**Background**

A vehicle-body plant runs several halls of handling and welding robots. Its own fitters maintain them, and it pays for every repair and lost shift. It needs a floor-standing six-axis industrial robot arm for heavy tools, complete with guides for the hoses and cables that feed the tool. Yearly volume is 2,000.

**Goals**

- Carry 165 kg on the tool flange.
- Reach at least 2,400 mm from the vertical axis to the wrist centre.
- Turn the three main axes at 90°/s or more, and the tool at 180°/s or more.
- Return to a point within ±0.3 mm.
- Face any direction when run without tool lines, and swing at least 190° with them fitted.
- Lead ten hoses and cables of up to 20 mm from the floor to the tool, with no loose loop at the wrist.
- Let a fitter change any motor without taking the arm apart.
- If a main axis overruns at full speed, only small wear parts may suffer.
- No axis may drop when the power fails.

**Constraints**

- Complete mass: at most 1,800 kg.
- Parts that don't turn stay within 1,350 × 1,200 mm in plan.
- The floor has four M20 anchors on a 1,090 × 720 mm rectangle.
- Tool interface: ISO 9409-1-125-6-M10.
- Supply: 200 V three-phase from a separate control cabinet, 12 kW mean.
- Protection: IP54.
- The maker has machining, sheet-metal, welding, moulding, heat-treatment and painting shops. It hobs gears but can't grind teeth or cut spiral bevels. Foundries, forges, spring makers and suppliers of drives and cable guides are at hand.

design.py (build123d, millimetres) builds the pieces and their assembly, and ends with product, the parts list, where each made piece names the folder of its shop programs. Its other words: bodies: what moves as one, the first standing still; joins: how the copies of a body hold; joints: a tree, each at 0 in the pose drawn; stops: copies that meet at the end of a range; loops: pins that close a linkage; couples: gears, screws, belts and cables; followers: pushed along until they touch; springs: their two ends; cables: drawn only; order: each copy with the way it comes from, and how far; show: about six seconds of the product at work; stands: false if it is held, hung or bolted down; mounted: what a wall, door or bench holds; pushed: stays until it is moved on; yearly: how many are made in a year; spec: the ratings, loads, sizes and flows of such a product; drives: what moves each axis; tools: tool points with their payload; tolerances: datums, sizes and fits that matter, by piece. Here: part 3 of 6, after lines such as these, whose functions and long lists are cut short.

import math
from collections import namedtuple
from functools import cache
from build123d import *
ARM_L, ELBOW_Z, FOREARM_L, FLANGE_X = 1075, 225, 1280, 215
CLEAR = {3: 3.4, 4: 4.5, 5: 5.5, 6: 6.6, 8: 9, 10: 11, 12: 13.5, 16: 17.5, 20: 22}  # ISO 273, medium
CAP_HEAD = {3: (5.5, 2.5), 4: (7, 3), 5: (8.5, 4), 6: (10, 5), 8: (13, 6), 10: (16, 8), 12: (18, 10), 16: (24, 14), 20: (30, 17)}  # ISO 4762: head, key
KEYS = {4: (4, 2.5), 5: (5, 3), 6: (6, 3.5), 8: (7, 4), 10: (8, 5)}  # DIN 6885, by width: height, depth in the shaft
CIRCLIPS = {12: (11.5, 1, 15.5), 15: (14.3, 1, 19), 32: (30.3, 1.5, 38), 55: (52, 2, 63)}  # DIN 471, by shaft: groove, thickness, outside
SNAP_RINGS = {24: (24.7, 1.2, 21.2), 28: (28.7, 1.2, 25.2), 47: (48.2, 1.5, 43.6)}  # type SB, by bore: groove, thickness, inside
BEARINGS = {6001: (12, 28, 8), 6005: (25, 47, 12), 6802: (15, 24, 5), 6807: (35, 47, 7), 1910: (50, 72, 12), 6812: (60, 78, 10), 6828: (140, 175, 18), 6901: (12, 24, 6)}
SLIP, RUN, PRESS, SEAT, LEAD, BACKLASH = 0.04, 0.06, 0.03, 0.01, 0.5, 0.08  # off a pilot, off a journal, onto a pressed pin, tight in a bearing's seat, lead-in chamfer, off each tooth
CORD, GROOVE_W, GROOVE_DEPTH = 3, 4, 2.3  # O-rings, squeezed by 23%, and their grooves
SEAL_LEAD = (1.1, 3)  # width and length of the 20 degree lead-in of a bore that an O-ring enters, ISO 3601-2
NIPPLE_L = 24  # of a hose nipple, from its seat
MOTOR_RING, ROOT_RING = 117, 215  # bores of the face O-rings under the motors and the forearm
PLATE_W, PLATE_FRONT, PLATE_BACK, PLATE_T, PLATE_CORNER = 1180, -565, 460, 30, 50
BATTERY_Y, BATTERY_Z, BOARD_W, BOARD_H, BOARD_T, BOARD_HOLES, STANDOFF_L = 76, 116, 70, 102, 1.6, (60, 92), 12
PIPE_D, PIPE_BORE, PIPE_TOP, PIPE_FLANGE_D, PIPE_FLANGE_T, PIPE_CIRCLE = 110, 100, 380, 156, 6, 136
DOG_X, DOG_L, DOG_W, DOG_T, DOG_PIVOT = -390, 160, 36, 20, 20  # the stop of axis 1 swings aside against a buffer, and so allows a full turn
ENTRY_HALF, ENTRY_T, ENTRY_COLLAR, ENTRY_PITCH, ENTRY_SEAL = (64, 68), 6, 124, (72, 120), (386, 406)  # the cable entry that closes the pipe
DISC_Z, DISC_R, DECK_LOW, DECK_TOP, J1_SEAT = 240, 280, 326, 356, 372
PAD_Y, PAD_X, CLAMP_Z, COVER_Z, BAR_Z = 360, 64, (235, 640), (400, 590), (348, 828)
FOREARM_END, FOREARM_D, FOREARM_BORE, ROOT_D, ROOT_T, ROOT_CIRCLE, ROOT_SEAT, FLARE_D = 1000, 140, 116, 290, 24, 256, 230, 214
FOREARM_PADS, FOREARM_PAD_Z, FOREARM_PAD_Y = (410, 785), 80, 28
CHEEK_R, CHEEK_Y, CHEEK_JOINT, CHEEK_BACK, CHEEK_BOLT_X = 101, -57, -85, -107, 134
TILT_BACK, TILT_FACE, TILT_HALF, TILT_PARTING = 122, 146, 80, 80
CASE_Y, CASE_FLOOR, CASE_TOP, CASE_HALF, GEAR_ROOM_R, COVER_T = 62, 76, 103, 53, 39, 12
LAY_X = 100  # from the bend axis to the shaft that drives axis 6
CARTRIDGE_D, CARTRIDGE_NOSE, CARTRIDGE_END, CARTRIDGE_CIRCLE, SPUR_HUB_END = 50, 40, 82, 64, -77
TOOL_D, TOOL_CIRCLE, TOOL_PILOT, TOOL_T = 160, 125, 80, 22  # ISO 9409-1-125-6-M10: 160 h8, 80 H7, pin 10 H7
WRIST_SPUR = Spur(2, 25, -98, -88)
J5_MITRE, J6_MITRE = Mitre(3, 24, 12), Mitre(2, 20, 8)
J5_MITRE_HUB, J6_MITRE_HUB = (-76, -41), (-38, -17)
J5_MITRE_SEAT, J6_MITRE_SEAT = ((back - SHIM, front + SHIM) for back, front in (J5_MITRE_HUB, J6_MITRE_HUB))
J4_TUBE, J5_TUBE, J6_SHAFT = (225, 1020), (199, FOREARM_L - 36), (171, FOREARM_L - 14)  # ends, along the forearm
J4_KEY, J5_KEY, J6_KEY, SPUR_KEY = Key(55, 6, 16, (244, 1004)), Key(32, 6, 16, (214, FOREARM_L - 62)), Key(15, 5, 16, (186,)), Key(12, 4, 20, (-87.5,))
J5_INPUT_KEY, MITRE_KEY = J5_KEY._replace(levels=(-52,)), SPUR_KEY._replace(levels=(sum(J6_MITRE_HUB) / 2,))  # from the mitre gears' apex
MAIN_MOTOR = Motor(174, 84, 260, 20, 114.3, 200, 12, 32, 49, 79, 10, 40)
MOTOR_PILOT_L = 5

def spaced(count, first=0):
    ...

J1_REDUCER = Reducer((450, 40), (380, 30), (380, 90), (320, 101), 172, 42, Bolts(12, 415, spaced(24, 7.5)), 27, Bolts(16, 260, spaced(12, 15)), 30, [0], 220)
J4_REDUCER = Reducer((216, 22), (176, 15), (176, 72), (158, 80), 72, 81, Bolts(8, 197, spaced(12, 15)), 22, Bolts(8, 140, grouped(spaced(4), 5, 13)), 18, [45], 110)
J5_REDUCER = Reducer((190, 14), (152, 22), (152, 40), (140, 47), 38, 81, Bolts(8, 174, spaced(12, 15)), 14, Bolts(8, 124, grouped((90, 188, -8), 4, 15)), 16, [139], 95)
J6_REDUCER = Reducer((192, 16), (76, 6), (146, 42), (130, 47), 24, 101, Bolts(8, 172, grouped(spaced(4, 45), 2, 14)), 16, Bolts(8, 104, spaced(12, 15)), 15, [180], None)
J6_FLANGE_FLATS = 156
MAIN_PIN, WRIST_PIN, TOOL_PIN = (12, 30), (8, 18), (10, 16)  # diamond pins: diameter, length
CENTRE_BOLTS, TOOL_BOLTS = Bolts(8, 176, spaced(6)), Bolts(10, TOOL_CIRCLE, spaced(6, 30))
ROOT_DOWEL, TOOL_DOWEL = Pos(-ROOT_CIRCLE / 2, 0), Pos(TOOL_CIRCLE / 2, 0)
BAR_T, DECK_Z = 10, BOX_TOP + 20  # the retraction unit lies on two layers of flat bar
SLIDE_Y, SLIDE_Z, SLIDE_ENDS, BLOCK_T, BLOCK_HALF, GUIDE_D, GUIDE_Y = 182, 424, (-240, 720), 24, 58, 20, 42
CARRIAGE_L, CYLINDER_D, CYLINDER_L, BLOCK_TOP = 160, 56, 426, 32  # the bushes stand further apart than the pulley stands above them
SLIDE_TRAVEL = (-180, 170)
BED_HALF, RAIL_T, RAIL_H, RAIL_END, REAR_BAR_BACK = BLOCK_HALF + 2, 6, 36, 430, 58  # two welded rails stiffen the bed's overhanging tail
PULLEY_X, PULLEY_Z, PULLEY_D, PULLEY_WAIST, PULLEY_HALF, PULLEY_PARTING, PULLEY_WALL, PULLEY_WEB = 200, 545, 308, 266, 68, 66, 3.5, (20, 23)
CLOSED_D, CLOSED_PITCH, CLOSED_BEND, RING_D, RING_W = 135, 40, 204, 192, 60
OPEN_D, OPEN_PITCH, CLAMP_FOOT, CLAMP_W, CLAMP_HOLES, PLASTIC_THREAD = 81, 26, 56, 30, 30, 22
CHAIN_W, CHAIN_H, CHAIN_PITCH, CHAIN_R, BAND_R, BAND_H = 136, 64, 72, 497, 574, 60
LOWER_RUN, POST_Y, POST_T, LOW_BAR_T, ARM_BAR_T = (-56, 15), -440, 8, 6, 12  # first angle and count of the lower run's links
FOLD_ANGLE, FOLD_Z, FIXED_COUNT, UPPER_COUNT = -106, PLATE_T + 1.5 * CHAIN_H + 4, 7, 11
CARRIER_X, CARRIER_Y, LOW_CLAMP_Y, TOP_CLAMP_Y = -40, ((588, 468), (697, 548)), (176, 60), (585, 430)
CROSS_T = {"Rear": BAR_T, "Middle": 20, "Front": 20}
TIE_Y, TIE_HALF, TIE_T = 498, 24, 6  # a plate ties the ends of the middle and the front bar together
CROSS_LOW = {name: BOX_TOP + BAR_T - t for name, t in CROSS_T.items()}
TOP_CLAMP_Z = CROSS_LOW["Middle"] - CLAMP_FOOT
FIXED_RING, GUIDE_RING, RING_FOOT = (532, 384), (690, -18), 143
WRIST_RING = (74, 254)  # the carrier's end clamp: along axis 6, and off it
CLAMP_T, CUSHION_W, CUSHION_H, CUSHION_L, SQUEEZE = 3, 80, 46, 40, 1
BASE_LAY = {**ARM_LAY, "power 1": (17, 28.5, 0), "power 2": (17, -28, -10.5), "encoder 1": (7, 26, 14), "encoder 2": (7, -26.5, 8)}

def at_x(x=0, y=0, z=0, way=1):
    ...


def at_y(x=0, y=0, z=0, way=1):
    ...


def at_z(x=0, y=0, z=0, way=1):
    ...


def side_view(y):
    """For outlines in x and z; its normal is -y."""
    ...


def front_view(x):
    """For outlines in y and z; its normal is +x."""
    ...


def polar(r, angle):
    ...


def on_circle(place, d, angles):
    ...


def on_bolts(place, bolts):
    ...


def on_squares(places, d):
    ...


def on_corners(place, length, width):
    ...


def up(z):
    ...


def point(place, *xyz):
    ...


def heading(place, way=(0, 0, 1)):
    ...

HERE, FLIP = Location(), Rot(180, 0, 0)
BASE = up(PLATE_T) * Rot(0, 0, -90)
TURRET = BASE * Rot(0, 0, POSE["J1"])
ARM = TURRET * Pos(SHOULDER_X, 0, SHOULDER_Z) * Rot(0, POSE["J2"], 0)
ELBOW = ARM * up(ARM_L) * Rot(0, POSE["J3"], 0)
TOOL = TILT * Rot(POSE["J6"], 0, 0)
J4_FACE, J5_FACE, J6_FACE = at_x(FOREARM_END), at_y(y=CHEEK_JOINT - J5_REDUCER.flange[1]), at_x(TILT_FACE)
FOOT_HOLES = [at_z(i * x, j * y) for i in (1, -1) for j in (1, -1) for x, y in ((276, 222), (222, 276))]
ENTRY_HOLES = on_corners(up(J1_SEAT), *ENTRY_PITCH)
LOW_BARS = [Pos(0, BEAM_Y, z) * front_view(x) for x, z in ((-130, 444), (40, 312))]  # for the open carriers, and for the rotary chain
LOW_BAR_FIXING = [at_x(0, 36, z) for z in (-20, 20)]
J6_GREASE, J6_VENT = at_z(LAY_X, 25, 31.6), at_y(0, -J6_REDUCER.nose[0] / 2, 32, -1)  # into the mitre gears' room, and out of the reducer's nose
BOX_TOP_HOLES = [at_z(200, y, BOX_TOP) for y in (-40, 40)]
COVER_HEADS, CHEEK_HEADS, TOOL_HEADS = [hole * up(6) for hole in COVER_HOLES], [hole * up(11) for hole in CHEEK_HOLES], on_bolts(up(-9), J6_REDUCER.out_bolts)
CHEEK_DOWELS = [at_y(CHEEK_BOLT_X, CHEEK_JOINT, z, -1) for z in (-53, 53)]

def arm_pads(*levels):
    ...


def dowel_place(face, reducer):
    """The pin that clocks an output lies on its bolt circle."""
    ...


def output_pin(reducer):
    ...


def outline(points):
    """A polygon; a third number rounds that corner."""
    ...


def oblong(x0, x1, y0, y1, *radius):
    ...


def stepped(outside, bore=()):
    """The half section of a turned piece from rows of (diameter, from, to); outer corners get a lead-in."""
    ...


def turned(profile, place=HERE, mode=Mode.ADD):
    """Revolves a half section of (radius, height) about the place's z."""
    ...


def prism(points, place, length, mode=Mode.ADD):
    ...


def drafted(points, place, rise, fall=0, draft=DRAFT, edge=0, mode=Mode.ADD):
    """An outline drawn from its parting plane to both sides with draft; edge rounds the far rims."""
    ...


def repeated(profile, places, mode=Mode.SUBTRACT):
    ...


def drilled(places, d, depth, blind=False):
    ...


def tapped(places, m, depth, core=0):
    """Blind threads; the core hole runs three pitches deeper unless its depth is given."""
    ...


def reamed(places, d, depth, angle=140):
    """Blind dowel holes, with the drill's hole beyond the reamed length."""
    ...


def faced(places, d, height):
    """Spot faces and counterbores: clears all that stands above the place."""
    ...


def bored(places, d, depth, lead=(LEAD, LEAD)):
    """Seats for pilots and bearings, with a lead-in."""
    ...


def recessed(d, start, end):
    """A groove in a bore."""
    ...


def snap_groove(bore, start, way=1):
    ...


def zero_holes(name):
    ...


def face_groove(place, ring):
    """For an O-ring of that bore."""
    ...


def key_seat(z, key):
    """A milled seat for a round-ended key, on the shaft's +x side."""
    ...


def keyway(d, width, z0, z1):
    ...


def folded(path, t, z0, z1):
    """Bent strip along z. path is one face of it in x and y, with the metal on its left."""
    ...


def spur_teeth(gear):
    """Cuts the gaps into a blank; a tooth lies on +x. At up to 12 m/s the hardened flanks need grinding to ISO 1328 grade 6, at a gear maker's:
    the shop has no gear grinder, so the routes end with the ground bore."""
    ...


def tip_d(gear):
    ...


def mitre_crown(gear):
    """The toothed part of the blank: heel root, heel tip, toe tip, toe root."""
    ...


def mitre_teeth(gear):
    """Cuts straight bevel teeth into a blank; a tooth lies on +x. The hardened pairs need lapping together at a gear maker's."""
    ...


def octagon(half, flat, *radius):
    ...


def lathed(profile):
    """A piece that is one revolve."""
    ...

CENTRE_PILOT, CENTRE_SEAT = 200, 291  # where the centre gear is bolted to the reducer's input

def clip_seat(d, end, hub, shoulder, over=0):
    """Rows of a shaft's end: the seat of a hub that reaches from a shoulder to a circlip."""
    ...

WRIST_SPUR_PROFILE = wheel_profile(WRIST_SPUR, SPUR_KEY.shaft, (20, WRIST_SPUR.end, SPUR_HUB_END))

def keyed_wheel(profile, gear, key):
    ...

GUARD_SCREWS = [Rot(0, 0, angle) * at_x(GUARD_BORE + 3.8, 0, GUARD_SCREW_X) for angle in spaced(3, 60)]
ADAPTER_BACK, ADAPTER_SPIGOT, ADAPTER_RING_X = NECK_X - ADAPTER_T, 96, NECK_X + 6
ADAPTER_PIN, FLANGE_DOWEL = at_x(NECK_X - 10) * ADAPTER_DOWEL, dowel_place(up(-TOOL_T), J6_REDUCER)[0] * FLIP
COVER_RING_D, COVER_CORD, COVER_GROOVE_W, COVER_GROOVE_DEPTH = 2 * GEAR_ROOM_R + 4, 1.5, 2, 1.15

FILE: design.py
@cache
def cheek_casting():
    parting = side_view(CHEEK_JOINT)
    with BuildPart() as casting:
        turned([(0, CHEEK_BACK + 8), (CHEEK_R + 1, CHEEK_BACK + 8, 2), (CHEEK_R + 2, CHEEK_JOINT), (CHEEK_R, CHEEK_Y, 5), (0, CHEEK_Y)], at_y())
        drafted([(20, -99), (TILT_FACE, -84, 10), (TILT_FACE, 84, 10), (20, 99)], parting, CHEEK_JOINT - CHEEK_BACK, 22, draft=2, edge=4)
        turned([(0, CHEEK_BACK), (94, CHEEK_BACK), (93, CHEEK_JOINT - 3, 3), (72.2, CHEEK_JOINT - 3), (72, CHEEK_JOINT), (73, CHEEK_Y), (0, CHEEK_Y)], at_y(), Mode.SUBTRACT)
    return casting.part


def make_wrist_cheek():
    seat = at_y(y=CHEEK_JOINT, way=-1)
    with BuildPart() as cheek:
        add(cheek_casting())
        prism(oblong(TILT_BACK - 4, TILT_FACE + 10, -100, 100), side_view(CHEEK_Y), CHEEK_Y - CHEEK_JOINT, Mode.SUBTRACT)
        faced([seat], J5_REDUCER.flange[0] + 3, 30)
        bored([seat], J5_REDUCER.nose[0], 30)
        tapped(on_bolts(seat, J5_REDUCER.case_bolts), 8, 16, core=30)
        faced(CHEEK_HEADS, 17, 12)
        drilled(CHEEK_HEADS, CLEAR[10], 12)
        drilled([dowel * FLIP for dowel in CHEEK_DOWELS], 8, CHEEK_JOINT - CHEEK_BACK)
        zero_holes("Wrist cheek")
    return cheek.part


CHEEK_CAP_T, CHEEK_WASHER_T, CHEEK_PLUG = 8, 1.6, up(-30) * FLIP
CHEEK_CAP_PROFILE = [(0, -30), (78.6, -30, 4), (79.2, -CHEEK_CAP_T - 1), (95, -CHEEK_CAP_T - 1), (95.5, 0), (74, 0), (73, -24, 3), (0, -24)]
CHEEK_CAP_HEADS = [hole * FLIP for hole in on_bolts(up(-CHEEK_CAP_T), J5_REDUCER.case_bolts)]


def make_cheek_cover():
    with BuildPart() as cover:
        turned(CHEEK_CAP_PROFILE)
        bored([HERE], J5_REDUCER.pilot[0], J5_REDUCER.pilot[1] + 1, SEAL_LEAD)
        faced(CHEEK_CAP_HEADS, 15.5, 2)
        drilled(CHEEK_CAP_HEADS, CLEAR[8], CHEEK_CAP_T)
        drilled([CHEEK_PLUG], 6, CHEEK_CAP_T)  # M6 grease outlet
    return cover.part


def mitre_profile(gear, bore, back, recess=None):
    """back: the hub from the bore to the heel; recess: radius and floor of the room for shims and a circlip."""
    crown = mitre_crown(gear)
    toe_z = crown[-1][1]
    front = [(recess[0], toe_z), recess, (bore / 2, recess[1])] if recess else [(bore / 2, toe_z)]
    return back + crown + front


J6_HEEL_Z = mitre_crown(J6_MITRE)[0][1]
J5_MITRE_PROFILE = mitre_profile(J5_MITRE, 32, [(16, J5_MITRE_HUB[0] + LEAD), (16 + LEAD, J5_MITRE_HUB[0]), (20.5, J5_MITRE_HUB[0]), (20.5, -72), (28, -69), (28, -44)], (22, J5_MITRE_HUB[1]))
J6_MITRE_PROFILE = mitre_profile(J6_MITRE, 12, [(6, J6_MITRE_HUB[0] + LEAD), (6 + LEAD, J6_MITRE_HUB[0]), (10, J6_MITRE_HUB[0]), (11, J6_MITRE_HUB[0] + 1), (11, J6_HEEL_Z - 1), (17, J6_HEEL_Z - 1)], (10, J6_MITRE_HUB[1]))
MITRE_SHAFT_PROFILE = mitre_profile(J6_MITRE, 0, [(0, -101)] + stepped(clip_seat(12, -101, WRIST_SPUR.start, -CARTRIDGE_NOSE, SEAT) + [(16, -CARTRIDGE_NOSE, 0)])[:-4] + [(8, J6_HEEL_Z - 1), (17, J6_HEEL_Z - 1)])
CARTRIDGE_PROFILE = stepped([(76, -CARTRIDGE_END, -CASE_FLOOR), (CARTRIDGE_D - 0.01, -CASE_FLOOR, -CARTRIDGE_NOSE)],
                            [(28 - SEAT, -CARTRIDGE_END, SPUR_HUB_END + 8), (25, SPUR_HUB_END + 8, -CARTRIDGE_NOSE - 8), (28 - SEAT, -CARTRIDGE_NOSE - 8, -CARTRIDGE_NOSE)])
IDLER_GROOVE = snap_groove(28, WRIST_SPUR.start, -1)
IDLER_PROFILE = stepped([(38, -101, WRIST_SPUR.start), (tip_d(WRIST_SPUR), WRIST_SPUR.start, WRIST_SPUR.end)], [(28 - SEAT, -101, WRIST_SPUR.start + 8), (25, WRIST_SPUR.start + 8, WRIST_SPUR.end)])
IDLER_STUD_PROFILE = stepped(clip_seat(12, -101, WRIST_SPUR.start, WRIST_SPUR.start + 8, SEAT) + [(17, WRIST_SPUR.start + 8, -CASE_FLOOR), (12 + PRESS, -CASE_FLOOR, -CASE_Y - 1)])
TOOL_FLANGE_PROFILE = stepped([(TOOL_D - 12, -TOOL_T - 3, 3 - TOOL_T), (TOOL_D, 3 - TOOL_T, 0)], [(J6_REDUCER.out[0], -TOOL_T - 3, -TOOL_T), (40, -TOOL_T, -8), (TOOL_PILOT, -8, 0)])


def make_j5_mitre_gear():
    with BuildPart() as gear:
        turned(J5_MITRE_PROFILE)
        mitre_teeth(J5_MITRE)
        keyway(J5_KEY.shaft, J5_KEY.width, *J5_MITRE_HUB)
    return gear.part

def make_j6_mitre_gear():
    with BuildPart() as gear:
        turned(J6_MITRE_PROFILE)
        mitre_teeth(J6_MITRE)
        keyway(MITRE_KEY.shaft, MITRE_KEY.width, *J6_MITRE_HUB)
    return gear.part


def make_mitre_shaft():
    with BuildPart() as shaft:
        turned(MITRE_SHAFT_PROFILE)
        mitre_teeth(J6_MITRE)
        key_seat(*SPUR_KEY.levels, SPUR_KEY)
    return shaft.part


def make_bearing_cartridge():
    with BuildPart() as cartridge:
        turned(CARTRIDGE_PROFILE)
        drilled(on_squares([up(-CASE_FLOOR)], CARTRIDGE_CIRCLE), CLEAR[5], CARTRIDGE_END - CASE_FLOOR)
    return cartridge.part


def make_wrist_spur_gear():
    return keyed_wheel(WRIST_SPUR_PROFILE, WRIST_SPUR, SPUR_KEY)


def make_idler_gear():
    with BuildPart() as gear:
        turned(IDLER_PROFILE)
        recessed(*IDLER_GROOVE)
        spur_teeth(WRIST_SPUR)
    return gear.part


def make_idler_stud():
    return lathed(IDLER_STUD_PROFILE)


def make_tool_flange():
    with BuildPart() as flange:
        turned(TOOL_FLANGE_PROFILE)
        faced(TOOL_HEADS, 14, TOOL_T)
        drilled(TOOL_HEADS, CLEAR[8], TOOL_T)
        tapped(on_bolts(HERE, TOOL_BOLTS), 10, 14)
        reamed([TOOL_DOWEL], TOOL_PIN[0], 12)
        reamed([FLANGE_DOWEL], WRIST_PIN[0], 9)
        zero_holes("Tool flange")
    return flange.part


# ================================================================ floor plate and the dress's brackets
CHAIN_STEP = math.degrees(CHAIN_PITCH / CHAIN_R)
LOWER_LINKS = [Rot(0, 0, LOWER_RUN[0] - k * CHAIN_STEP) for k in range(LOWER_RUN[1])]
CHAIN_ANCHOR = Rot(0, 0, FOLD_ANGLE + FIXED_COUNT * CHAIN_STEP) * Pos(CHAIN_R, 0)  # under the chain's last link
CHAIN_HOLES = [link * Pos(CHAIN_R, 22) for link in LOWER_LINKS[::7]] + [CHAIN_ANCHOR * Pos(x, 32) for x in (-30, 30)]
POST = Pos(0, POST_Y, PLATE_T) * front_view(0)
POST_HOLES = [at_y(38, 0, z) for z in (500, 566)]
POST_BOLTS = [at_x(0, y, 503, -1) for y in (190, 220, 275)]
ANCHOR_HOLES = [at_z(x, y, PLATE_T) for x in (-545, 545) for y in (-320, 400)]
BAND_T, BAND_ANGLE = 2, LOWER_RUN[1] * CHAIN_STEP + 6


def make_floor_plate():
    with BuildPart() as plate:
        prism(oblong(-PLATE_W / 2, PLATE_W / 2, PLATE_FRONT, PLATE_BACK), HERE, PLATE_T)
        chamfer(plate.edges().filter_by(Axis.Z), PLATE_CORNER)
        drilled([BASE * hole for hole in FOOT_HOLES], 20, PLATE_T)  # M20
        drilled(ANCHOR_HOLES, CLEAR[20], PLATE_T)
        tapped([up(PLATE_T) * hole for hole in CHAIN_HOLES] + [POST * hole for hole in POST_HOLES], 8, 19)
    return plate.part


def make_chain_band():
    with BuildPart() as band:
        revolve(Plane.XZ * outline(oblong(BAND_R, BAND_R + BAND_T, 0, BAND_H)), Axis.Z, BAND_ANGLE)
    return band.part


POST_PATH = [(0, 296), (0, 0), (58, 0)]
LOW_BAR_PATH = [(0, 56), (0, 0), (226, 0)]
ARM_BAR_X = CARRIER_X - CLAMP_FOOT - ARM_BAR_T
ARM_BAR_PATHS = [[(ARM_BAR_X, outer + 58), (ARM_BAR_X, PAD_Y), (PAD_X + 18, PAD_Y)] for outer, _ in CARRIER_Y]
LOW_BAR_CLAMPING = [at_y(y + side, LOW_BAR_T) for y in LOW_CLAMP_Y for side in (-CLAMP_HOLES, CLAMP_HOLES)]
ARM_BAR_CLAMPING = [[at_x(ARM_BAR_X, y + side, way=-1) for y in pair for side in (-CLAMP_HOLES, CLAMP_HOLES)] for pair in CARRIER_Y]


def make_chain_post():
    with BuildPart() as post:
        folded(POST_PATH, POST_T, 460, 590)
        prism([(460, -1), (590, -1), (590, 24), (523, 110, 80), (523, 296, 8), (487, 296, 8), (480, 120, 80), (460, 24)], at_x(70, way=-1), 80, Mode.INTERSECT)
        drilled([hole * up(POST_T) for hole in POST_HOLES], CLEAR[8], POST_T)
        drilled(POST_BOLTS, CLEAR[8], POST_T)
    return post.part


def make_turret_bar():
    with BuildPart() as bar:
        folded(LOW_BAR_PATH, LOW_BAR_T, -47, 47)
        drilled([hole * up(LOW_BAR_T) for hole in LOW_BAR_FIXING] + LOW_BAR_CLAMPING, CLEAR[8], LOW_BAR_T)
    return bar.part


def arm_bar(level):
    with BuildPart() as bar:
        folded(ARM_BAR_PATHS[level], ARM_BAR_T, -20, 20)
        drilled([hole * up(ARM_BAR_T) for hole in arm_pads(0)] + ARM_BAR_CLAMPING[level], CLEAR[8], ARM_BAR_T)
    return bar.part


def make_lower_clamp_bar():
    return arm_bar(0)


def make_upper_clamp_bar():
    return arm_bar(1)


CROSS_BARS = {"Rear": (200, -62, 250), "Middle": (FOREARM_PADS[0], -50, 634), "Front": (FIXED_RING[0], 122, 584)}  # x, from y, to y
RING_HOLES = [[(x, y + side) for side in (-CLAMP_HOLES, CLAMP_HOLES)] for x, y in (FIXED_RING, GUIDE_RING)]
TOP_CLAMP_HOLES = [(FOREARM_PADS[0], y + side) for y in TOP_CLAMP_Y for side in (-CLAMP_HOLES, CLAMP_HOLES)]
TIE_HOLES = [(x, TIE_Y + side * TIE_HALF / 2) for x in (FOREARM_PADS[0], FIXED_RING[0]) for side in (-1, 1)]
CARRIAGE_X = SLIDE_ENDS[0] + BLOCK_T / 2 - SLIDE_TRAVEL[0]
BED_BACK, BED_FRONT = SLIDE_ENDS[0] - 18, SLIDE_ENDS[1] + 18
CARRIAGE_HOLES = [(x, y) for x in (20, CARRIAGE_L - 20) for y in (-20, 20)]


def under_rods(*levels):
    return [(x, SLIDE_Y + side) for x in levels for side in (-GUIDE_Y, GUIDE_Y)]


def flat_bar(points, *holes, t=BAR_T):
    """Cut plate; holes are (diameter, centres), and a diameter of 8 is an M8 thread."""
    with BuildPart() as bar:
        prism(points, HERE, t)
        for d, centres in holes:
            drilled([Pos(x, y, t) for x, y in centres], d, t)
    return bar.part


def cross_bar(name, *holes, back=22):
    x, y0, y1 = CROSS_BARS[name]
    return flat_bar(oblong(x - back, x + 22, y0, y1, 10), (8, under_rods(x)), *holes, t=CROSS_T[name])


def make_rear_bar():
    return cross_bar("Rear", (CLEAR[10], [(hole.position.X, hole.position.Y) for hole in BOX_TOP_HOLES]), back=REAR_BAR_BACK)


def make_middle_bar():
    return cross_bar("Middle", (CLEAR[10], [(FOREARM_PADS[0], y) for y in (-FOREARM_PAD_Y, FOREARM_PAD_Y)]), (CLEAR[8], TOP_CLAMP_HOLES + TIE_HOLES))


def make_front_bar():
    return cross_bar("Front", (CLEAR[8], RING_HOLES[0] + TIE_HOLES))


def make_tie_plate():
    return flat_bar(oblong(FOREARM_PADS[0] - 16, FIXED_RING[0] + 16, TIE_Y - TIE_HALF, TIE_Y + TIE_HALF, 4), (8, TIE_HOLES), t=TIE_T)


def make_slide_bed():
    (x, y), near, far = GUIDE_RING, SLIDE_Y - BED_HALF, SLIDE_Y + BED_HALF
    points = [(BED_BACK, near, 8), (x - 24, near, 20), (x - 24, y - 48, 8), (x + 24, y - 48, 8), (BED_FRONT, near, 40), (BED_FRONT, far, 8), (BED_BACK, far, 8)]
    return flat_bar(points, (CLEAR[8], under_rods(*SLIDE_ENDS, *(bar[0] for bar in CROSS_BARS.values())) + RING_HOLES[1]))


def make_bed_rail():
    back = BED_BACK + 8
    return flat_bar([(back, 0, 3), (RAIL_END, 0, 3), (RAIL_END, BAR_T + 6, 3), (RAIL_END - 130, RAIL_H, 40), (back + 200, RAIL_H, 40), (back, BAR_T + 6, 3)], t=RAIL_T)


def make_pulley_plate():
    reach = PULLEY_X - CARRIAGE_X
    return flat_bar([(-2, -54, 8), (reach + 36, -34, 24), (reach + 36, 34, 24), (-2, 54, 8)], (CLEAR[8], CARRIAGE_HOLES), (25.4, [(reach, 0)]))


SPACER_L = CROSS_LOW["Middle"] - ELBOW_Z - FOREARM_PAD_Z
SPACER_PROFILE = stepped([(20, 0, SPACER_L)], [(CLEAR[10], 0, SPACER_L)])
GUIDE_SOCKET = 10
GUIDE_L = SLIDE_ENDS[1] - SLIDE_ENDS[0] - BLOCK_T + 2 * GUIDE_SOCKET
GUIDE_ROD_PROFILE = stepped([(GUIDE_D - RUN, 0, GUIDE_L)])
GUIDE_PLACES, CARRIAGE_LOW, AXLE_END = [Pos(side, 0) for side in (-GUIDE_Y, GUIDE_Y)], -20, up(PULLEY_HALF + 0.3)
BLOCK_HOLES = [rod * at_y(0, DECK_Z - SLIDE_Z, -BLOCK_T / 2, -1) for rod in GUIDE_PLACES]
CARRIAGE_THREADS = [at_y(y, BLOCK_TOP, x) for x, y in CARRIAGE_HOLES]
AXLE_FOOT = SLIDE_Z + BLOCK_TOP + BAR_T - PULLEY_Z
AXLE_PROFILE = stepped([(25, AXLE_FOOT - 8, AXLE_FOOT), (32, AXLE_FOOT, -PULLEY_HALF), (25 + SEAT, -PULLEY_HALF, AXLE_END.position.Z)])
AXLE_CAP_PROFILE = stepped([(32, 0, 3), (48, 3, 16)], [(CLEAR[8], 0, 7), (15, 7, 16)])
PULLEY_RIM = [(PULLEY_WAIST / 2, 0), (PULLEY_WAIST / 2 + 3, 36, 50), (PULLEY_D / 2, PULLEY_PARTING - 2.5), (PULLEY_D / 2, PULLEY_HALF, 1.5)]
PULLEY_DISH = [(PULLEY_D / 2 - PULLEY_WALL + 0.2, PULLEY_HALF), (PULLEY_D / 2 - PULLEY_WALL, PULLEY_PARTING - 1.5), (PULLEY_WAIST / 2 - 0.4, 37.2, 48), (PULLEY_WAIST / 2 - 1.2, PULLEY_WEB[1], 0.5),
               (27.5, PULLEY_WEB[1], 0.5), (26.8, PULLEY_HALF), (23.5 - PRESS, PULLEY_HALF), (23.5 - PRESS, PULLEY_HALF - 12), (21.2, PULLEY_HALF - 12)]
PULLEY_PROFILE = PULLEY_RIM + PULLEY_DISH + [(21.3, PULLEY_HALF - 15), (23.7, PULLEY_HALF - 15), (24.2, PULLEY_WEB[0]), (PULLEY_WAIST / 2 - 2.3, PULLEY_WEB[0]), (PULLEY_WAIST / 2 - 2, 0)]


def make_bar_spacer():
    return lathed(SPACER_PROFILE)


def make_guide_rod():
    with BuildPart() as rod:
        turned(GUIDE_ROD_PROFILE)
        tapped([up(GUIDE_L), FLIP], 8, 19)
    return rod.part


def make_end_block():
    """z runs along the rods from the block's inner face; y is up."""
    with BuildPart() as block:
        prism([(-BLOCK_HALF, DECK_Z - SLIDE_Z), (BLOCK_HALF, DECK_Z - SLIDE_Z), (BLOCK_HALF, 16, 6), (28, BLOCK_TOP - 3, 10), (-28, BLOCK_TOP - 3, 10), (-BLOCK_HALF, 16, 6)], HERE, -BLOCK_T)
        bored(GUIDE_PLACES, GUIDE_D, GUIDE_SOCKET)
        drilled(GUIDE_PLACES, CLEAR[8], BLOCK_T)
        bored([HERE], 36.2, BLOCK_T)
        tapped(BLOCK_HOLES, 8, 13)
    return block.part


def make_carriage():
    """z runs along the rods; y is up."""
    with BuildPart() as carriage:
        prism(oblong(-BLOCK_HALF, BLOCK_HALF, CARRIAGE_LOW, BLOCK_TOP), HERE, CARRIAGE_L)
        bored([rod * up(CARRIAGE_L) for rod in GUIDE_PLACES], GUIDE_D + 3, CARRIAGE_L)
        tapped([up(CARRIAGE_L)], 16, 20)
        tapped(CARRIAGE_THREADS, 8, 18)
    return carriage.part


def make_pulley_axle():
    with BuildPart() as axle:
        turned(AXLE_PROFILE)
        tapped([AXLE_END], 8, 16)
    return axle.part


def make_axle_cap():
    return lathed(AXLE_CAP_PROFILE)


def make_pulley_half():
    return lathed(PULLEY_PROFILE)


FORK_T, FORK_W, FORK_HALF, STUB_D, STUB_WALL, STUB_START, STUB_L = 10, 40, 96, 30, 3, 96, 270
FORK_REACH = FLANGE_X - STUB_D - WRIST_RING[0]
FORK_SIDE = [(FORK_HALF + FORK_T, FORK_REACH + 14), (FORK_HALF + FORK_T, 68), (40, 0)]
FORK_PATH = [(-x, y) for x, y in FORK_SIDE] + FORK_SIDE[::-1]
FORK_EYES = [at_x(way * (FORK_HALF + FORK_T), FORK_REACH, 0, way) for way in (-1, 1)]
BRACKET_DOWELS = [TOOL_DOWEL * FLIP, Rot(0, 0, 180) * up(BAR_T) * TOOL_DOWEL]  # for the bracket's own pin, and for the tool's
CENTRING_PROFILE = stepped([(TOOL_PILOT - SEAT, -7, -LEAD), (TOOL_PILOT + 2 * PRESS, LEAD, 4)], [(TOOL_PILOT - 12, -7, 4)])


@cache
def bracket_blank():
    with BuildPart() as blank:
        with BuildSketch():
            Circle(TOOL_D / 2 + 8)
            add(outline([(0, -60), (172, -26, 8), (172, 26, 8), (0, 60)]))
            Circle(TOOL_PILOT / 2 - 2, mode=Mode.SUBTRACT)
            with PolarLocations(TOOL_CIRCLE / 2, 6, 30):
                Circle(CLEAR[10] / 2, mode=Mode.SUBTRACT)
        extrude(amount=BAR_T)
    return blank.part


def make_tool_bracket():
    """It lies between flange and tool, so it repeats the flange's pilot and pin hole, and its faces are left bare."""
    with BuildPart() as bracket:
        add(bracket_blank())
        bored([up(BAR_T)], TOOL_PILOT, BAR_T)
        reamed(BRACKET_DOWELS[:1], TOOL_PIN[0], TOOL_PIN[1] - TOOL_PIN[0])
        drilled(BRACKET_DOWELS[1:], TOOL_PIN[0], BAR_T)
    return bracket.part


def make_centring_ring():
    return lathed(CENTRING_PROFILE)


def make_ring_fork():
    with BuildPart() as fork:
        folded(FORK_PATH, FORK_T, -FORK_W / 2, FORK_W / 2)
        drilled(FORK_EYES, CLEAR[8], FORK_T)
    return fork.part


def make_bracket_tube():
    return lathed(oblong(STUB_D / 2 - STUB_WALL, STUB_D / 2, 0, STUB_L))


# ================================================================ bought: screws, bearings, seals
@cache
def cap_screw(m, length):
    head, key = CAP_HEAD[m]
    with BuildPart() as screw:
        turned([(0, -length), (m / 2, -length), (m / 2, 0), (head / 2, 0), (head / 2, 0.9 * m), (head / 2 - 0.1 * m, m), (0, m)])
        with BuildSketch(Plane.XY.offset(m)):
            RegularPolygon(key / 2, 6, major_radius=False)
        extrude(amount=-m / 2, mode=Mode.SUBTRACT)
    return screw.part


@cache
def sleeve(bore, outside, length):
    return lathed(oblong(bore / 2, outside / 2, 0, length))


@cache
def dowel(d, length):
    return lathed(stepped([(d, 0, length)]))


@cache
def diamond_pin(d, length):
    """Clocks a piece that a pilot centres. Its head, one diameter long, is relieved along x, toward the pilot."""
    with BuildPart() as pin:
        turned(stepped([(d + PRESS, 0, length - d), (d - RUN, length - d, length)]))
        for turn in (0, 180):
            prism([(d / 12, -d / 2), (d, -d / 2), (d, d / 2), (d / 12, d / 2), (d / 3, 0)], up(length - d) * Rot(0, 0, turn), d, Mode.SUBTRACT)
    return pin.part


@cache
def hex_nut(bore, flats, height):
    with BuildPart() as nut:
        with BuildSketch():
            RegularPolygon(flats / 2, 6, major_radius=False)
            Circle(bore / 2, mode=Mode.SUBTRACT)
        extrude(amount=height)
    return nut.part


@cache
def parallel_key(width, length):
    with BuildPart() as key:
        with BuildSketch():
            SlotOverall(length, width)
        extrude(amount=KEYS[width][0])
    return key.part


@cache
def circlip(d):
    groove, t, outside = CIRCLIPS[d]
    with BuildPart() as clip:
        add(sleeve(groove, outside, t))
        prism(oblong(-outside, 0, -1.5, 1.5), HERE, t, Mode.SUBTRACT)
    return clip.part


def snap_ring(bore):
    groove, t, inside = SNAP_RINGS[bore]
    with BuildPart() as ring:
        add(sleeve(inside, groove, t))
        prism(oblong(-groove, 0, -bore / 10, bore / 10), HERE, t, Mode.SUBTRACT)
    return ring.part


def make_shoulder_screw():
    with BuildPart() as screw:
        add(up(DOG_T + 0.25) * cap_screw(DOG_PIVOT, DOG_T + 0.25))
        turned(oblong(0, 8, -21, 0))
    return screw.part


@cache
def bearing_ring(number, outer):
    bore, outside, width = BEARINGS[number]
    section = (outside - bore) / 2
    crest = bore / 2 + 0.85 * section + 0.03 * outer
    land = bore / 2 + section * (0.7 if outer else 0.3)
    half = 0.15 * width + 0.02 * outer
    flare = half + 0.25 * (crest - land)
    back = outside / 2 if outer else bore / 2
    return lathed([(back, 0), (land, 0), (land, width / 2 - flare), (crest, width / 2 - half), (crest, width / 2 + half), (land, width / 2 + flare), (land, width), (back, width)])


def needle_bearing(bore, outside, width):
    return sleeve(bore + SLIP, outside, width)


@cache
def lip_seal(bore, outside, width):
    r, big = bore / 2, outside / 2
    shell = min(2, (big - r) / 4)
    return lathed([(r + 1, 0), (big, 0), (big, width), (big - shell, width), (big - shell, 2), (r + 3, 2), (r + 2, width - 1), (r, width - 2), (r, width - 3)])


@cache
def o_ring(bore, cord):
    with BuildPart() as ring:
        Torus((bore + cord) / 2, cord / 2)
    return ring.part


def make_cover_seal():
    with BuildPart() as seal:
        for turn in (0, 180):
            end = Rot(0, 0, turn) * Pos(LAY_X / 2, 0)
            with BuildSketch(Plane(end * at_x(y=-COVER_RING_D / 2)), mode=Mode.PRIVATE) as section:
                Circle(COVER_CORD / 2)
            revolve(section.sketch, Axis(end.position, (0, 0, 1)), 180)
            extrude(section.sketch, -LAY_X)
    return seal.part


def cable_holes(lay, place, depth):
    for d, x, y in lay.values():
        drilled([place * Pos(x, y)], d, depth)


def clamp_cushion(lay):
    """A slit rubber block with a hole for each cable; it is higher than its clamp."""
    half = (CUSHION_H + SQUEEZE) / 2
    with BuildPart() as cushion:
        prism(oblong(-CUSHION_W / 2, CUSHION_W / 2, -half, half, CLAMP_T), up(-CUSHION_L / 2), CUSHION_L)
        cable_holes(lay, up(CUSHION_L / 2), CUSHION_L)
    return cushion.part


def make_entry_frame():
    x, y = ENTRY_HALF
    with BuildPart() as frame:
        prism(oblong(-x, x, -y, y, 10), up(J1_SEAT), ENTRY_T)
        turned([(0, J1_SEAT), (ENTRY_COLLAR / 2, J1_SEAT), (ENTRY_COLLAR / 2, ENTRY_SEAL[1], 3), (0, ENTRY_SEAL[1])])
        for d, start, end in ((PIPE_D + 4, J1_SEAT, PIPE_TOP + 2), (PIPE_BORE - 10, PIPE_TOP, ENTRY_SEAL[0]), (PIPE_BORE, *ENTRY_SEAL)):
            recessed(d, start, end)
        drilled([hole * up(ENTRY_T) for hole in ENTRY_HOLES], CLEAR[6], ENTRY_T)
    return frame.part


def make_entry_seal():
    with BuildPart() as seal:
        turned(oblong(0, PIPE_BORE / 2 + 2 * SQUEEZE, *ENTRY_SEAL))
        cable_holes(BASE_LAY, up(ENTRY_SEAL[1]), ENTRY_SEAL[1] - ENTRY_SEAL[0])
    return seal.part


def grommet(hole, bore, length):
    """Its collar lies on z = 0."""
    return lathed([(bore / 2, -length), (hole / 2, -length), (hole / 2, 0), (hole / 2 + 4, 0), (hole / 2 + 4, 5, 2), (bore / 2, 5, 4)])


def make_hose_nipple():
    with BuildPart() as nipple:
        turned(stepped([(10, -14, 6), (8, 6, NIPPLE_L)], [(6, -14, NIPPLE_L)]))
        add(hex_nut(8, 14, 6))
    return nipple.part


def make_nipple_cap():
    with BuildPart() as cap:
        add(hex_nut(10, 14, 11))
        turned([(0, 11), (6.5, 11), (6.5, 14, 2), (0, 14)])
    return cap.part


def stop_buffer(d, height, m):
    return lathed([(0, -1.5 * m), (m / 2, -1.5 * m), (m / 2, 0), (d / 2, 0), (d / 2, height, 2), (0, height)])


def make_grease_nipple():
    with BuildPart() as nipple:
        turned([(0, -5.5), (3, -5.5), (3, 4), (2, 6), (3.25, 8), (2, 10.5), (0, 10.5)])
        add(hex_nut(2, 7, 3))
    return nipple.part


# ================================================================ bought: motors and reducers
PLUG_RISE, PLUG_TAIL = 30, 44


def motor_section(motor, less=0):
    half = motor.side / 2 - less
    return octagon(half, (motor.corner - less) * math.sqrt(2) - half)


def motor_sockets(motor):
    """Place and thread of the power socket and of the encoder's."""
    return [(at_x(motor.side / 2, 0, 45 - motor.length), motor.plug), (at_x(44, 0, -motor.length - 28), 16)]


@cache
def motor_frame(motor):
    half, room = motor.side / 2, motor.corner - 6
    with BuildPart() as frame:
        prism(octagon(half, half - 12), HERE, -motor.flange_t)
        prism(motor_section(motor, 1), HERE, -motor.length)
        prism(motor_section(motor), HERE, -motor.flange_t - 34)  # front end shield
        prism(motor_section(motor), up(-motor.length), 70)  # brake housing
        turned(stepped([(motor.pilot - SLIP, -1, MOTOR_PILOT_L)]))
        socket, thread = motor_sockets(motor)[0]
        turned(oblong(0, thread / 2, -1, 14), socket)
        foot = thread / 2 + 6
        prism(oblong(-foot, foot, -foot, foot, 3), socket * up(-1), 3.5)
        add([place * cap_screw(3, 2) for place in on_corners(socket * up(2.5), thread + 4, thread + 4)])
        drilled([up(-motor.flange_t - 12)], 2 * room, motor.length)
        drilled([up(MOTOR_PILOT_L)], motor.shaft + 8.06, 60)
        drilled(on_circle(HERE, motor.circle, spaced(4, 45)), CLEAR[motor.m], motor.flange_t)
        face_groove(HERE, MOTOR_RING)
    return frame.part


def rotor_d(motor):
    return round(0.58 * motor.side)


def motor_stator(motor):
    return lathed(oblong(rotor_d(motor) / 2 + 0.8, motor.corner - 6, 52 - motor.length, -motor.flange_t - 12))


def motor_brake(motor):
    return lathed(oblong(20.03, motor.corner - 6, -motor.length, 44 - motor.length))


@cache
def motor_rotor(motor):
    back, front = -motor.length, -motor.flange_t - 12.05
    with BuildPart() as rotor:
        turned(stepped([(12, back - 24, back + 1), (40, back + 1, back + 44.05), (56, back + 44.05, back + 62), (rotor_d(motor), back + 62, front - 12), (56, front - 12, front),
                        (motor.shaft + 8, front, motor.shoulder), (motor.shaft, motor.shoulder, motor.tip)]))
        add(at_x(motor.shaft / 2 - KEYS[motor.key][1], 0, (motor.shoulder + motor.tip) / 2) * parallel_key(motor.key, 22))
        tapped([up(motor.tip)], 8, 19)
    return rotor.part


@cache
def motor_encoder(motor):
    back = up(-motor.length) * FLIP
    with BuildPart() as encoder:
        drafted(motor_section(motor), back, 10, draft=12)
        drafted(octagon(46, 26), back * up(10), 36, draft=4, edge=3)
        corners = on_squares([back * up(16)], 100)
        faced(corners, 16, 32)
        add([place * cap_screw(5, 8) for place in corners])
        socket, thread = motor_sockets(motor)[1]
        turned(oblong(0, thread / 2, -4, 14), socket)
        drilled([up(-motor.length)], 13, 26)
    return encoder.part


@cache
def angle_plug(thread):
    r = thread / 2 + 4
    with BuildPart() as plug:
        turned([(thread / 2, 3), (r, 3), (r, 17), (r - 2, 17), (r - 2, PLUG_RISE + r - 3, 6), (0, PLUG_RISE + r - 3), (0, 14), (thread / 2, 14)])
        turned(stepped([(2 * r - 8, 0, PLUG_TAIL - 14), (2 * r - 4, PLUG_TAIL - 14, PLUG_TAIL)]), at_x(z=PLUG_RISE))
        drilled([up(14)], thread, 14)
    return plug.part


def reducer_floor(reducer):
    """Where the room in the case begins."""
    return 5 - reducer.pilot[1] * (reducer.pilot[0] > reducer.out[0])


def reducer_ring(reducer):
    """Bore and level of the O-ring that seals the case."""
    if reducer is J6_REDUCER:
        return reducer.pilot[0] + 10, GROOVE_DEPTH - CORD / 2
    return reducer.pilot[0] - 2 * GROOVE_DEPTH, -8


def reducer_case(reducer):
    """Pins, lobed discs, cranks and main bearings stay inside the unit."""
    (flange_d, flange_t), (pilot_d, pilot_l), (nose_d, nose_l), (out_d, _) = reducer[:4]
    floor, (ring, level) = reducer_floor(reducer), reducer_ring(reducer)
    with BuildPart() as case:
        turned(stepped([(pilot_d - SLIP, -pilot_l, 0), (flange_d, 0, flange_t), (nose_d - SLIP, flange_t, nose_l)],
                       [(reducer.bore + 12, -pilot_l, floor), (out_d + 0.04, floor, floor + 12), (out_d - 12, floor + 12, floor + 20), (out_d + 0.04, floor + 20, nose_l)]))
        if reducer is J6_REDUCER:
            Box(J6_FLANGE_FLATS, J6_FLANGE_FLATS, 200, mode=Mode.INTERSECT)
            face_groove(FLIP, ring)
        else:
            turned(oblong(ring / 2, pilot_d / 2, level - GROOVE_W / 2, level + GROOVE_W / 2), mode=Mode.SUBTRACT)
        heads = on_bolts(up(reducer.head_seat), reducer.case_bolts)
        drilled(heads, CLEAR[reducer.case_bolts.m], reducer.head_seat)
        if reducer.head_seat < flange_t:
            faced(heads, CAP_HEAD[reducer.case_bolts.m][0] + 1.5, flange_t - reducer.head_seat)
        if reducer is J4_REDUCER:
            drilled(GUARD_SCREWS, 5, 14)
        if reducer is J6_REDUCER:
            drilled([J6_VENT], 6, 9)
    return case.part


def reducer_output(reducer):
    (d, face), floor = reducer.out, reducer_floor(reducer)
    recess = [(ADAPTER_SPIGOT, face - 5, face)] if reducer is J4_REDUCER else [(62, J5_APEX + J5_MITRE_SEAT[0] - 1, face)] if reducer is J5_REDUCER else []
    with BuildPart() as output:
        turned(stepped([(d - SLIP, floor + 1, floor + 11.95), (d - 13, floor + 11.95, floor + 20.05), (d - SLIP, floor + 20.05, face)],
                       [(reducer.bore, floor + 1, floor + 10), (reducer.bore + 7, floor + 10, floor + 16), (reducer.bore, floor + 16, recess[0][1] if recess else face)] + recess))
        if reducer is J6_REDUCER:
            turned(oblong(0, reducer.bore, face - 6, face))
        drilled(on_bolts(up(face), reducer.out_bolts), reducer.out_bolts.m, reducer.thread)
        if reducer.seal:
            face_groove(up(face), reducer.seal)
        pin, length = output_pin(reducer)
        drilled(dowel_place(up(face), reducer), pin, length - pin)
    return output.part


def reducer_input(reducer, before, after, bore=()):
    floor, d = reducer_floor(reducer), reducer.bore - RUN
    return lathed(stepped(before + [(d, before[-1][2], floor + 10.05), (d + 6, floor + 10.05, floor + 15.95), (d, floor + 15.95, after[0][1])] + after, bore))


J1_INPUT_TOP = DISC_Z - CENTRE_SEAT
J5_APEX, J6_APEX = -J5_FACE.position.Y, LAY_X - TILT_FACE


def make_j1_input():
    with BuildPart() as shaft:
        add(reducer_input(J1_REDUCER, [(CENTRE_PILOT - SLIP, J1_INPUT_TOP, J1_INPUT_TOP + 18)], [(160, 60, 70)], [(130, J1_INPUT_TOP, 70)]))
        drilled(on_bolts(up(J1_INPUT_TOP) * FLIP, CENTRE_BOLTS), 8, 16)
    return shaft.part


def main_input(reducer, seat):
    """The input gear that is sold with the reducer, bored for the motor; seat is the motor's flange."""
    start, floor = seat + MAIN_MOTOR.shoulder, seat + MAIN_MOTOR.tip + 2
    with BuildPart() as gear:
        turned(stepped([(reducer.bore - 2, start, floor + 6), (30, floor + 6, floor + 44)], [(MAIN_MOTOR.shaft, start, floor), (CLEAR[8], floor, floor + 6), (15, floor + 6, floor + 44)]))
        keyway(MAIN_MOTOR.shaft, MAIN_MOTOR.key, start, floor)
    return gear.part


def make_j4_input():
    start, floor = -12, J4_TUBE[1] - FOREARM_END + 1
    with BuildPart() as shaft:
        add(reducer_input(J4_REDUCER, [(68, start + 1, start + 3)], [(66, 50, 60)], [(55, start + 1, floor), (44, floor, 60)]))
        keyway(J4_KEY.shaft, J4_KEY.width, start, floor)
    return shaft.part


def make_j5_input():
    shoulder, hub = (J5_APEX + z for z in J5_MITRE_SEAT)
    with BuildPart() as shaft:
        add(reducer_input(J5_REDUCER, [(48, -21, -17)], clip_seat(32, hub + 5, hub, shoulder)))
        key_seat(J5_APEX + J5_INPUT_KEY.levels[0], J5_INPUT_KEY)
    return shaft.part


def make_j6_input():
    shoulder, hub = (J6_APEX - z for z in J6_MITRE_SEAT)
    with BuildPart() as shaft:
        add(reducer_input(J6_REDUCER, clip_seat(12, hub - 2.5, hub, shoulder), [(16, 30, 38)]))
        key_seat(J6_APEX - MITRE_KEY.levels[0], MITRE_KEY)
    return shaft.part

# ================================================================ bought: electrics
def bulkhead_socket(holes):
    half = holes[1] / 2 - 5
    with BuildPart() as socket:
        prism(oblong(-21.5, 21.5, -half - 10, half + 10, 4), HERE, 4)
        prism(oblong(-20, 20, -half, half, 4), HERE, 28)
        prism(oblong(-17, 17, 3 - half, half - 3, 2), up(18), 10, Mode.SUBTRACT)
        prism(oblong(-3, 3, half - 8, half - 2), up(18), 10)  # key
        for way in (1, -1):  # the locking lever, open
            prism(oblong(-5, 32, *sorted((way * (half - 1), way * (half + 1.2)))), up(12), 10)
        prism(oblong(27, 34, -half - 1.2, half + 1.2, 1), up(11), 14)
        drilled(on_corners(up(4), *holes), CLEAR[4], 4)
        with GridLocations(9, 9, 3, int(half / 5.4)) as contacts:
            places = [up(18) * place for place in contacts.local_locations]
        drilled(places, 3.5, 12)
    return socket.part


def make_earth_stud():
    """A collar stud with its ring lug, lock washer and nut."""
    with BuildPart() as stud:
        turned(stepped([(6, -9, 4), (14, 4, 5), (11, 5, 6.5), (6, 6.5, 15)]))
        with Locations(HERE, up(6.5)):
            add(hex_nut(5, 10, 4))
    return stud.part


def make_battery_box():
    with BuildPart() as box:
        prism(oblong(-41, 41, -52, 52, 4), HERE, 3)
        drafted(oblong(-40, 40, -40, 40, 6), up(3), 75, edge=3)  # four cells IEC R20, 34.2 x 61.5, stand two by two
        drilled(on_corners(up(3), *BOARD_HOLES), CLEAR[3], 3)
    return box.part


# ================================================================ bought: retraction cylinder, clamps, carriers and chains
CYLINDER_X, CYLINDER_FLOOR = SLIDE_ENDS[1] - BLOCK_T / 2 - CYLINDER_L, CYLINDER_L - 28
CYLINDER_ROD_L = CYLINDER_X + CYLINDER_FLOOR - 2 - SLIDE_TRAVEL[1] - CARRIAGE_X - CARRIAGE_L  # the carriage meets its stops before the piston bottoms


def make_air_cylinder():
    with BuildPart() as cylinder:
        turned(stepped([(CYLINDER_D + 2, 0, 30), (CYLINDER_D, 30, CYLINDER_L - 44), (CYLINDER_D + 2, CYLINDER_L - 44, CYLINDER_L), (36, CYLINDER_L, CYLINDER_L + BLOCK_T + 20)]))
        faced([HERE], 20.06, CYLINDER_L - 16)
        faced([up(24)], 50, CYLINDER_FLOOR - 24)
        turned(stepped([(14, 26, 46)]), at_y(z=CYLINDER_L - 28))  # push-in fitting
        drilled([at_y(0, 46, CYLINDER_L - 28)], 8, 26)
    return cylinder.part


def make_cylinder_rod():
    return lathed(stepped([(16, -16, 0), (20, 0, CYLINDER_ROD_L - 20), (49.9, CYLINDER_ROD_L - 20, CYLINDER_ROD_L)]))


def clamp_threads(foot):
    return [at_x(-foot, side, way=-1) for side in (-CLAMP_HOLES, CLAMP_HOLES)]


@cache
def ring_clamp(bore, outside, width, foot=0, groove=0):
    """A split ring that two screws draw shut round a carrier, with its foot toward -x."""
    with BuildPart() as clamp:
        turned([(bore / 2, -width / 2), (outside / 2, -width / 2, width / 7), (outside / 2, width / 2, width / 7), (bore / 2, width / 2)])
        if groove:
            turned(oblong(outside / 2 - groove, outside / 2, -groove / 2, groove / 2), mode=Mode.SUBTRACT)
        seats = [at_x(outside / 8, side * (bore + outside) / 4) for side in (-1, 1)]
        faced(seats, (outside - bore) / 3.5, outside)
        add([seat * cap_screw(6 if bore > OPEN_D else 3, 2) for seat in seats])
        for turn in (0, 180):  # the seam between its halves
            prism(oblong(-0.5, 0.5, bore / 2 + 4, outside), Rot(0, 0, turn) * up(-width / 2), width, Mode.SUBTRACT)
        if foot:
            prism([(-foot, -40), (-bore / 2 + 6, -40), (-bore / 2 - 4, 0), (-bore / 2 + 6, 40), (-foot, 40)], up(-12), 24)
            drilled(clamp_threads(foot), 8, PLASTIC_THREAD)
    return clamp.part


def make_carrier_clamp():
    """A pad with three threaded inserts lies opposite its foot."""
    pad = at_x(CLAMP_FOOT)
    with BuildPart() as clamp:
        add(ring_clamp(OPEN_D, 106, CLAMP_W, CLAMP_FOOT))
        prism(oblong(-11, 11, -30, 30, 6), pad, -14)
        drilled([pad * Pos(0, y) for y in (-20, 0, 20)], 8, 12)
    return clamp.part


END_RING_THREADS = [at_y(y=way * FORK_HALF, way=way) for way in (-1, 1)]


def make_end_ring():
    with BuildPart() as ring:
        add(ring_clamp(CLOSED_D, RING_D + 6, RING_W + 10))
        Box(300, 2 * FORK_HALF, 100, mode=Mode.INTERSECT)
        drilled(END_RING_THREADS, 8, PLASTIC_THREAD)
    return ring.part


def make_protector():
    r = CLOSED_D / 2
    return lathed([(r, -36), (r + 4, -36), (r + 17, -22, 16), (r + 17, 22, 16), (r + 4, 36), (r, 36)])


def node(frame, xyz, way=None):
    return point(frame, *xyz), way and heading(frame, way).normalized()


def steered(nodes):
    """Gives each node of a path that has no direction the one between its neighbours."""
    points = [p for p, _ in nodes]
    chords = [(b - a).normalized() for a, b in zip(points, points[1:])]
    return [(p, way or (before + after).normalized()) for (p, way), before, after in zip(nodes, chords[:1] + chords, chords + chords[-1:])]


def carried(stations, side=Vector(1, 0, 0)):
    """Frames on (point, direction) pairs that don't twist from one to the next."""
    frames, last = [], stations[0][1]
    side = (side - last * side.dot(last)).normalized()
    for p, way in stations:
        side, last = side - (last + way) * (side.dot(way) / (1 + last.dot(way))), way
        frames.append(Plane(p, x_dir=side, z_dir=way).location)
    return frames


def along(nodes, pitch, first=0):
    """Frames at even steps along a smooth path."""
    nodes = steered(nodes)
    spans = [Edge.make_bezier(a, a + u * ((b - a).length / 2.8), b - v * ((b - a).length / 2.8), b) for (a, u), (b, v) in zip(nodes, nodes[1:])]
    stations, run = [], first
    for span in spans:
        length = span.length
        while run <= length:
            stations.append((span @ (run / length), span % (run / length)))
            run += pitch
        run -= length
    return carried(stations)


def through(place, before, after):
    """Two nodes that keep a path straight along a place's z."""
    return [node(place, (0, 0, z), (0, 0, 1)) for z in (-before, after)]


def backward(nodes):
    return [(p, way and -way) for p, way in reversed(nodes)]


FIXED_RING_PLACE, GUIDE_RING_PLACE = ELBOW * at_x(*FIXED_RING, DECK_Z - BAR_T + RING_FOOT, -1), ELBOW * at_x(*GUIDE_RING, DECK_Z + RING_FOOT)
PROTECTOR_PLACE = ELBOW * Plane((1000, -24, 495), z_dir=(1, -0.1, -0.17)).location
END_RING_PLACE = TOOL * up(WRIST_RING[1]) * front_view(WRIST_RING[0])
PULLEY = ELBOW * Pos(PULLEY_X, SLIDE_Y, PULLEY_Z)
CLOSED_PATH = [*through(FIXED_RING_PLACE, 30, 80), *[node(PULLEY, polar(CLOSED_BEND, angle), (*polar(1, angle + 90), 0)) for angle in range(90, 271, 45)],
               *through(GUIDE_RING_PLACE, 50, 50), *through(PROTECTOR_PLACE, 66, 66), node(ELBOW, (1280, -36, 456)), node(END_RING_PLACE, (0, -30, -90), (0, 0.55, 1))]

LOW_CLAMPS = [TURRET * LOW_BARS[0] * Pos(y, -CLAMP_FOOT) * Rot(0, 0, -90) for y in LOW_CLAMP_Y]
ARM_CLAMPS = [[ARM * Pos(CARRIER_X, y, z) for y in pair] for pair, z in zip(CARRIER_Y, BAR_Z)]
TOP_CLAMPS = [ELBOW * at_x(FOREARM_PADS[0], y, TOP_CLAMP_Z) * Rot(0, 0, 180) for y in TOP_CLAMP_Y]
# The open carriers bend most where they cross axes 2 and 3. Each is drawn as three runs that meet there
J2_KNEES = [node(ARM, (0, y, 0), (0.3, 0, 1)) for y in (548, 452)]
J3_KNEES = [node(ARM, (0, y, ARM_L), (0.45, -0.15, 1)) for y in (694, 566)]
LOW_PATHS = [[*backward([knee]), node(TURRET, (x, y, z)), *backward(through(clamp, 18, 50))] for knee, (x, y, z), clamp in zip(J2_KNEES, ((190, 540, 468), (190, 452, 474)), LOW_CLAMPS)]
ARM_PATHS = [[J2_KNEES[k], *through(ARM_CLAMPS[0][k], 36, 36), *through(ARM_CLAMPS[1][k], 36, 36), J3_KNEES[k]] for k in (0, 1)]
TOP_PATHS = [[knee, node(ELBOW, crown, (0.8, -0.25, 0.6)), *through(clamp, 50, 40)] for knee, crown, clamp in zip(J3_KNEES, ((36, 660, 170), (40, 500, 205)), TOP_CLAMPS)]
KNEE_GAP = 58


def chain_of(link, frames):
    with BuildPart() as chain:
        with Locations(*frames):
            add(link)
    return chain.part


@cache
def closed_link(r=CLOSED_D / 2):
    return lathed([(r - 19, -40), (r - 11, -40), (r, 10), (r, 20), (r - 12, 20)])


def make_closed_carrier():
    return chain_of(closed_link(), [frame * FLIP for frame in along(backward(CLOSED_PATH), CLOSED_PITCH)])


def make_carrier_end():
    with BuildPart() as end:
        add(up(10) * closed_link())
        add(Pos(0, -4, -24) * Rot(-15, 0, 0) * closed_link(CLOSED_D / 2 - 1))
    return end.part


@cache
def open_link():
    """A ring, and three tongues that reach into the next one."""
    r = OPEN_D / 2
    with BuildPart() as link:
        turned(oblong(r - 6, r, -7.5, 7.5))
        for angle in spaced(3):
            prism([(r - 8, 0), (r - 2, 0), (r - 3, OPEN_PITCH + 3), (r - 9, OPEN_PITCH + 3)], Rot(0, 0, angle) * side_view(7), 14)
    return link.part


def open_run(path):
    """Alternate links are turned, so that the tongues interleave."""
    return chain_of(open_link(), [frame * Rot(0, 0, 60 * k) for k, frame in enumerate(along(path, OPEN_PITCH, KNEE_GAP))])


def arm_run(path):
    """The run on the lower arm ends in a ball link on each axis."""
    r = OPEN_D / 2
    frames = along(path, OPEN_PITCH, 24)
    frames = [frame for frame in frames if (frame.position - path[-1][0]).length > 22]
    with BuildPart() as run:
        add(chain_of(open_link(), [frame * Rot(0, 0, 60 * k) for k, frame in enumerate(frames)]))
        repeated([(r - 11, -21), (r - 6, -21), (r - 1, -7), (r - 1, 7), (r - 6, 21), (r - 11, 21)], carried([path[0], path[-1]]), Mode.ADD)
    return run.part


@cache
def chain_link(inner):
    """Two side plates and two cross bars; z runs along the chain, x across it. Inner and outer links alternate."""
    half, h = CHAIN_W / 2 - 3 * inner, CHAIN_H - inner
    with BuildPart() as link:
        for x in (-half, half - 11):
            with BuildSketch(Plane.YZ.offset(x)):
                SlotOverall(CHAIN_PITCH + 40, h, rotation=90)
            extrude(amount=11)
        with Locations((0, 27 - inner, 0), (0, inner - 27, 0)):
            Box(2 * half - 8, 6, 26)
    return link.part


def rotary_chain(frames, first=0):
    for inner in (0, 1):
        with Locations(*frames[(first + inner) % 2::2]):
            add(chain_link(inner))


def chain_frame(angle, r, z, climb=0, bank=0):
    """A link on a circle about z, running clockwise."""
    return Rot(0, 0, angle) * Pos(r, 0, z) * Rot(90 - climb, 0, 0) * Rot(0, 0, bank)


def fold(angle, r0, r1, z, count=5, bank=0):
    """Links that rise from a clockwise run and turn back over it."""
    radius = CHAIN_PITCH * count / math.pi
    frames = []
    for k in range(count + 1):
        low, reach = polar(radius, 180 * k / count)
        frames.append(chain_frame(angle - math.degrees(reach / r0), r0 + (r1 - r0) * k / count, z + radius - low, 180 * k / count, -bank * k / count))
    return frames


FIXED_FRAMES = [chain_frame(FOLD_ANGLE + k * CHAIN_STEP, CHAIN_R - 14 * (1 - k / FIXED_COUNT), FOLD_Z - PLATE_T - 2) for k in range(FIXED_COUNT, 0, -1)]


def make_lower_chain():
    """The jointed guide, and lying on it the chain from its fixed end to the fold. The chain rolls out over the rest of the guide as the turret turns."""
    with BuildPart() as chain:
        rotary_chain([link * chain_frame(0, CHAIN_R, 3 + CHAIN_H / 2) for link in LOWER_LINKS])
        rotary_chain(FIXED_FRAMES, FIXED_COUNT % 2)
        add(up(-PLATE_T) * upper_frames()[0] * chain_link(0), mode=Mode.SUBTRACT)  # the lap of the next link
        inside, slot = CHAIN_R - CHAIN_W / 2 - 1, BAND_R + BAND_T
        shoe = outline([(inside, 0), (slot + 7, 0), (slot + 7, 100), (slot - 12, 104), (slot - 12, 99), (slot, 95), (slot, 5), (BAND_R, 5), (BAND_R, 30), (BAND_R - 3, 30), (BAND_R - 3, 5), (inside, 5)])
        revolve([link * Rot(0, 0, -3.1) * Plane.XZ.location * shoe for link in LOWER_LINKS], Axis.Z, 6.7)
        seat = FOLD_Z - PLATE_T - 28
        prism([(-12, 0), (46, 0), (46, 5), (20, 5), (12, seat), (-12, seat)], CHAIN_ANCHOR * front_view(-50), 100)  # end bracket, screwed to the floor plate
        drilled([hole * up(5) for hole in CHAIN_HOLES], CLEAR[8], 5)
    return chain.part


GUIDE_THREADS, GUIDE_BRACKET_T = [POST * bolt * up(-POST_T) for bolt in POST_BOLTS], 18
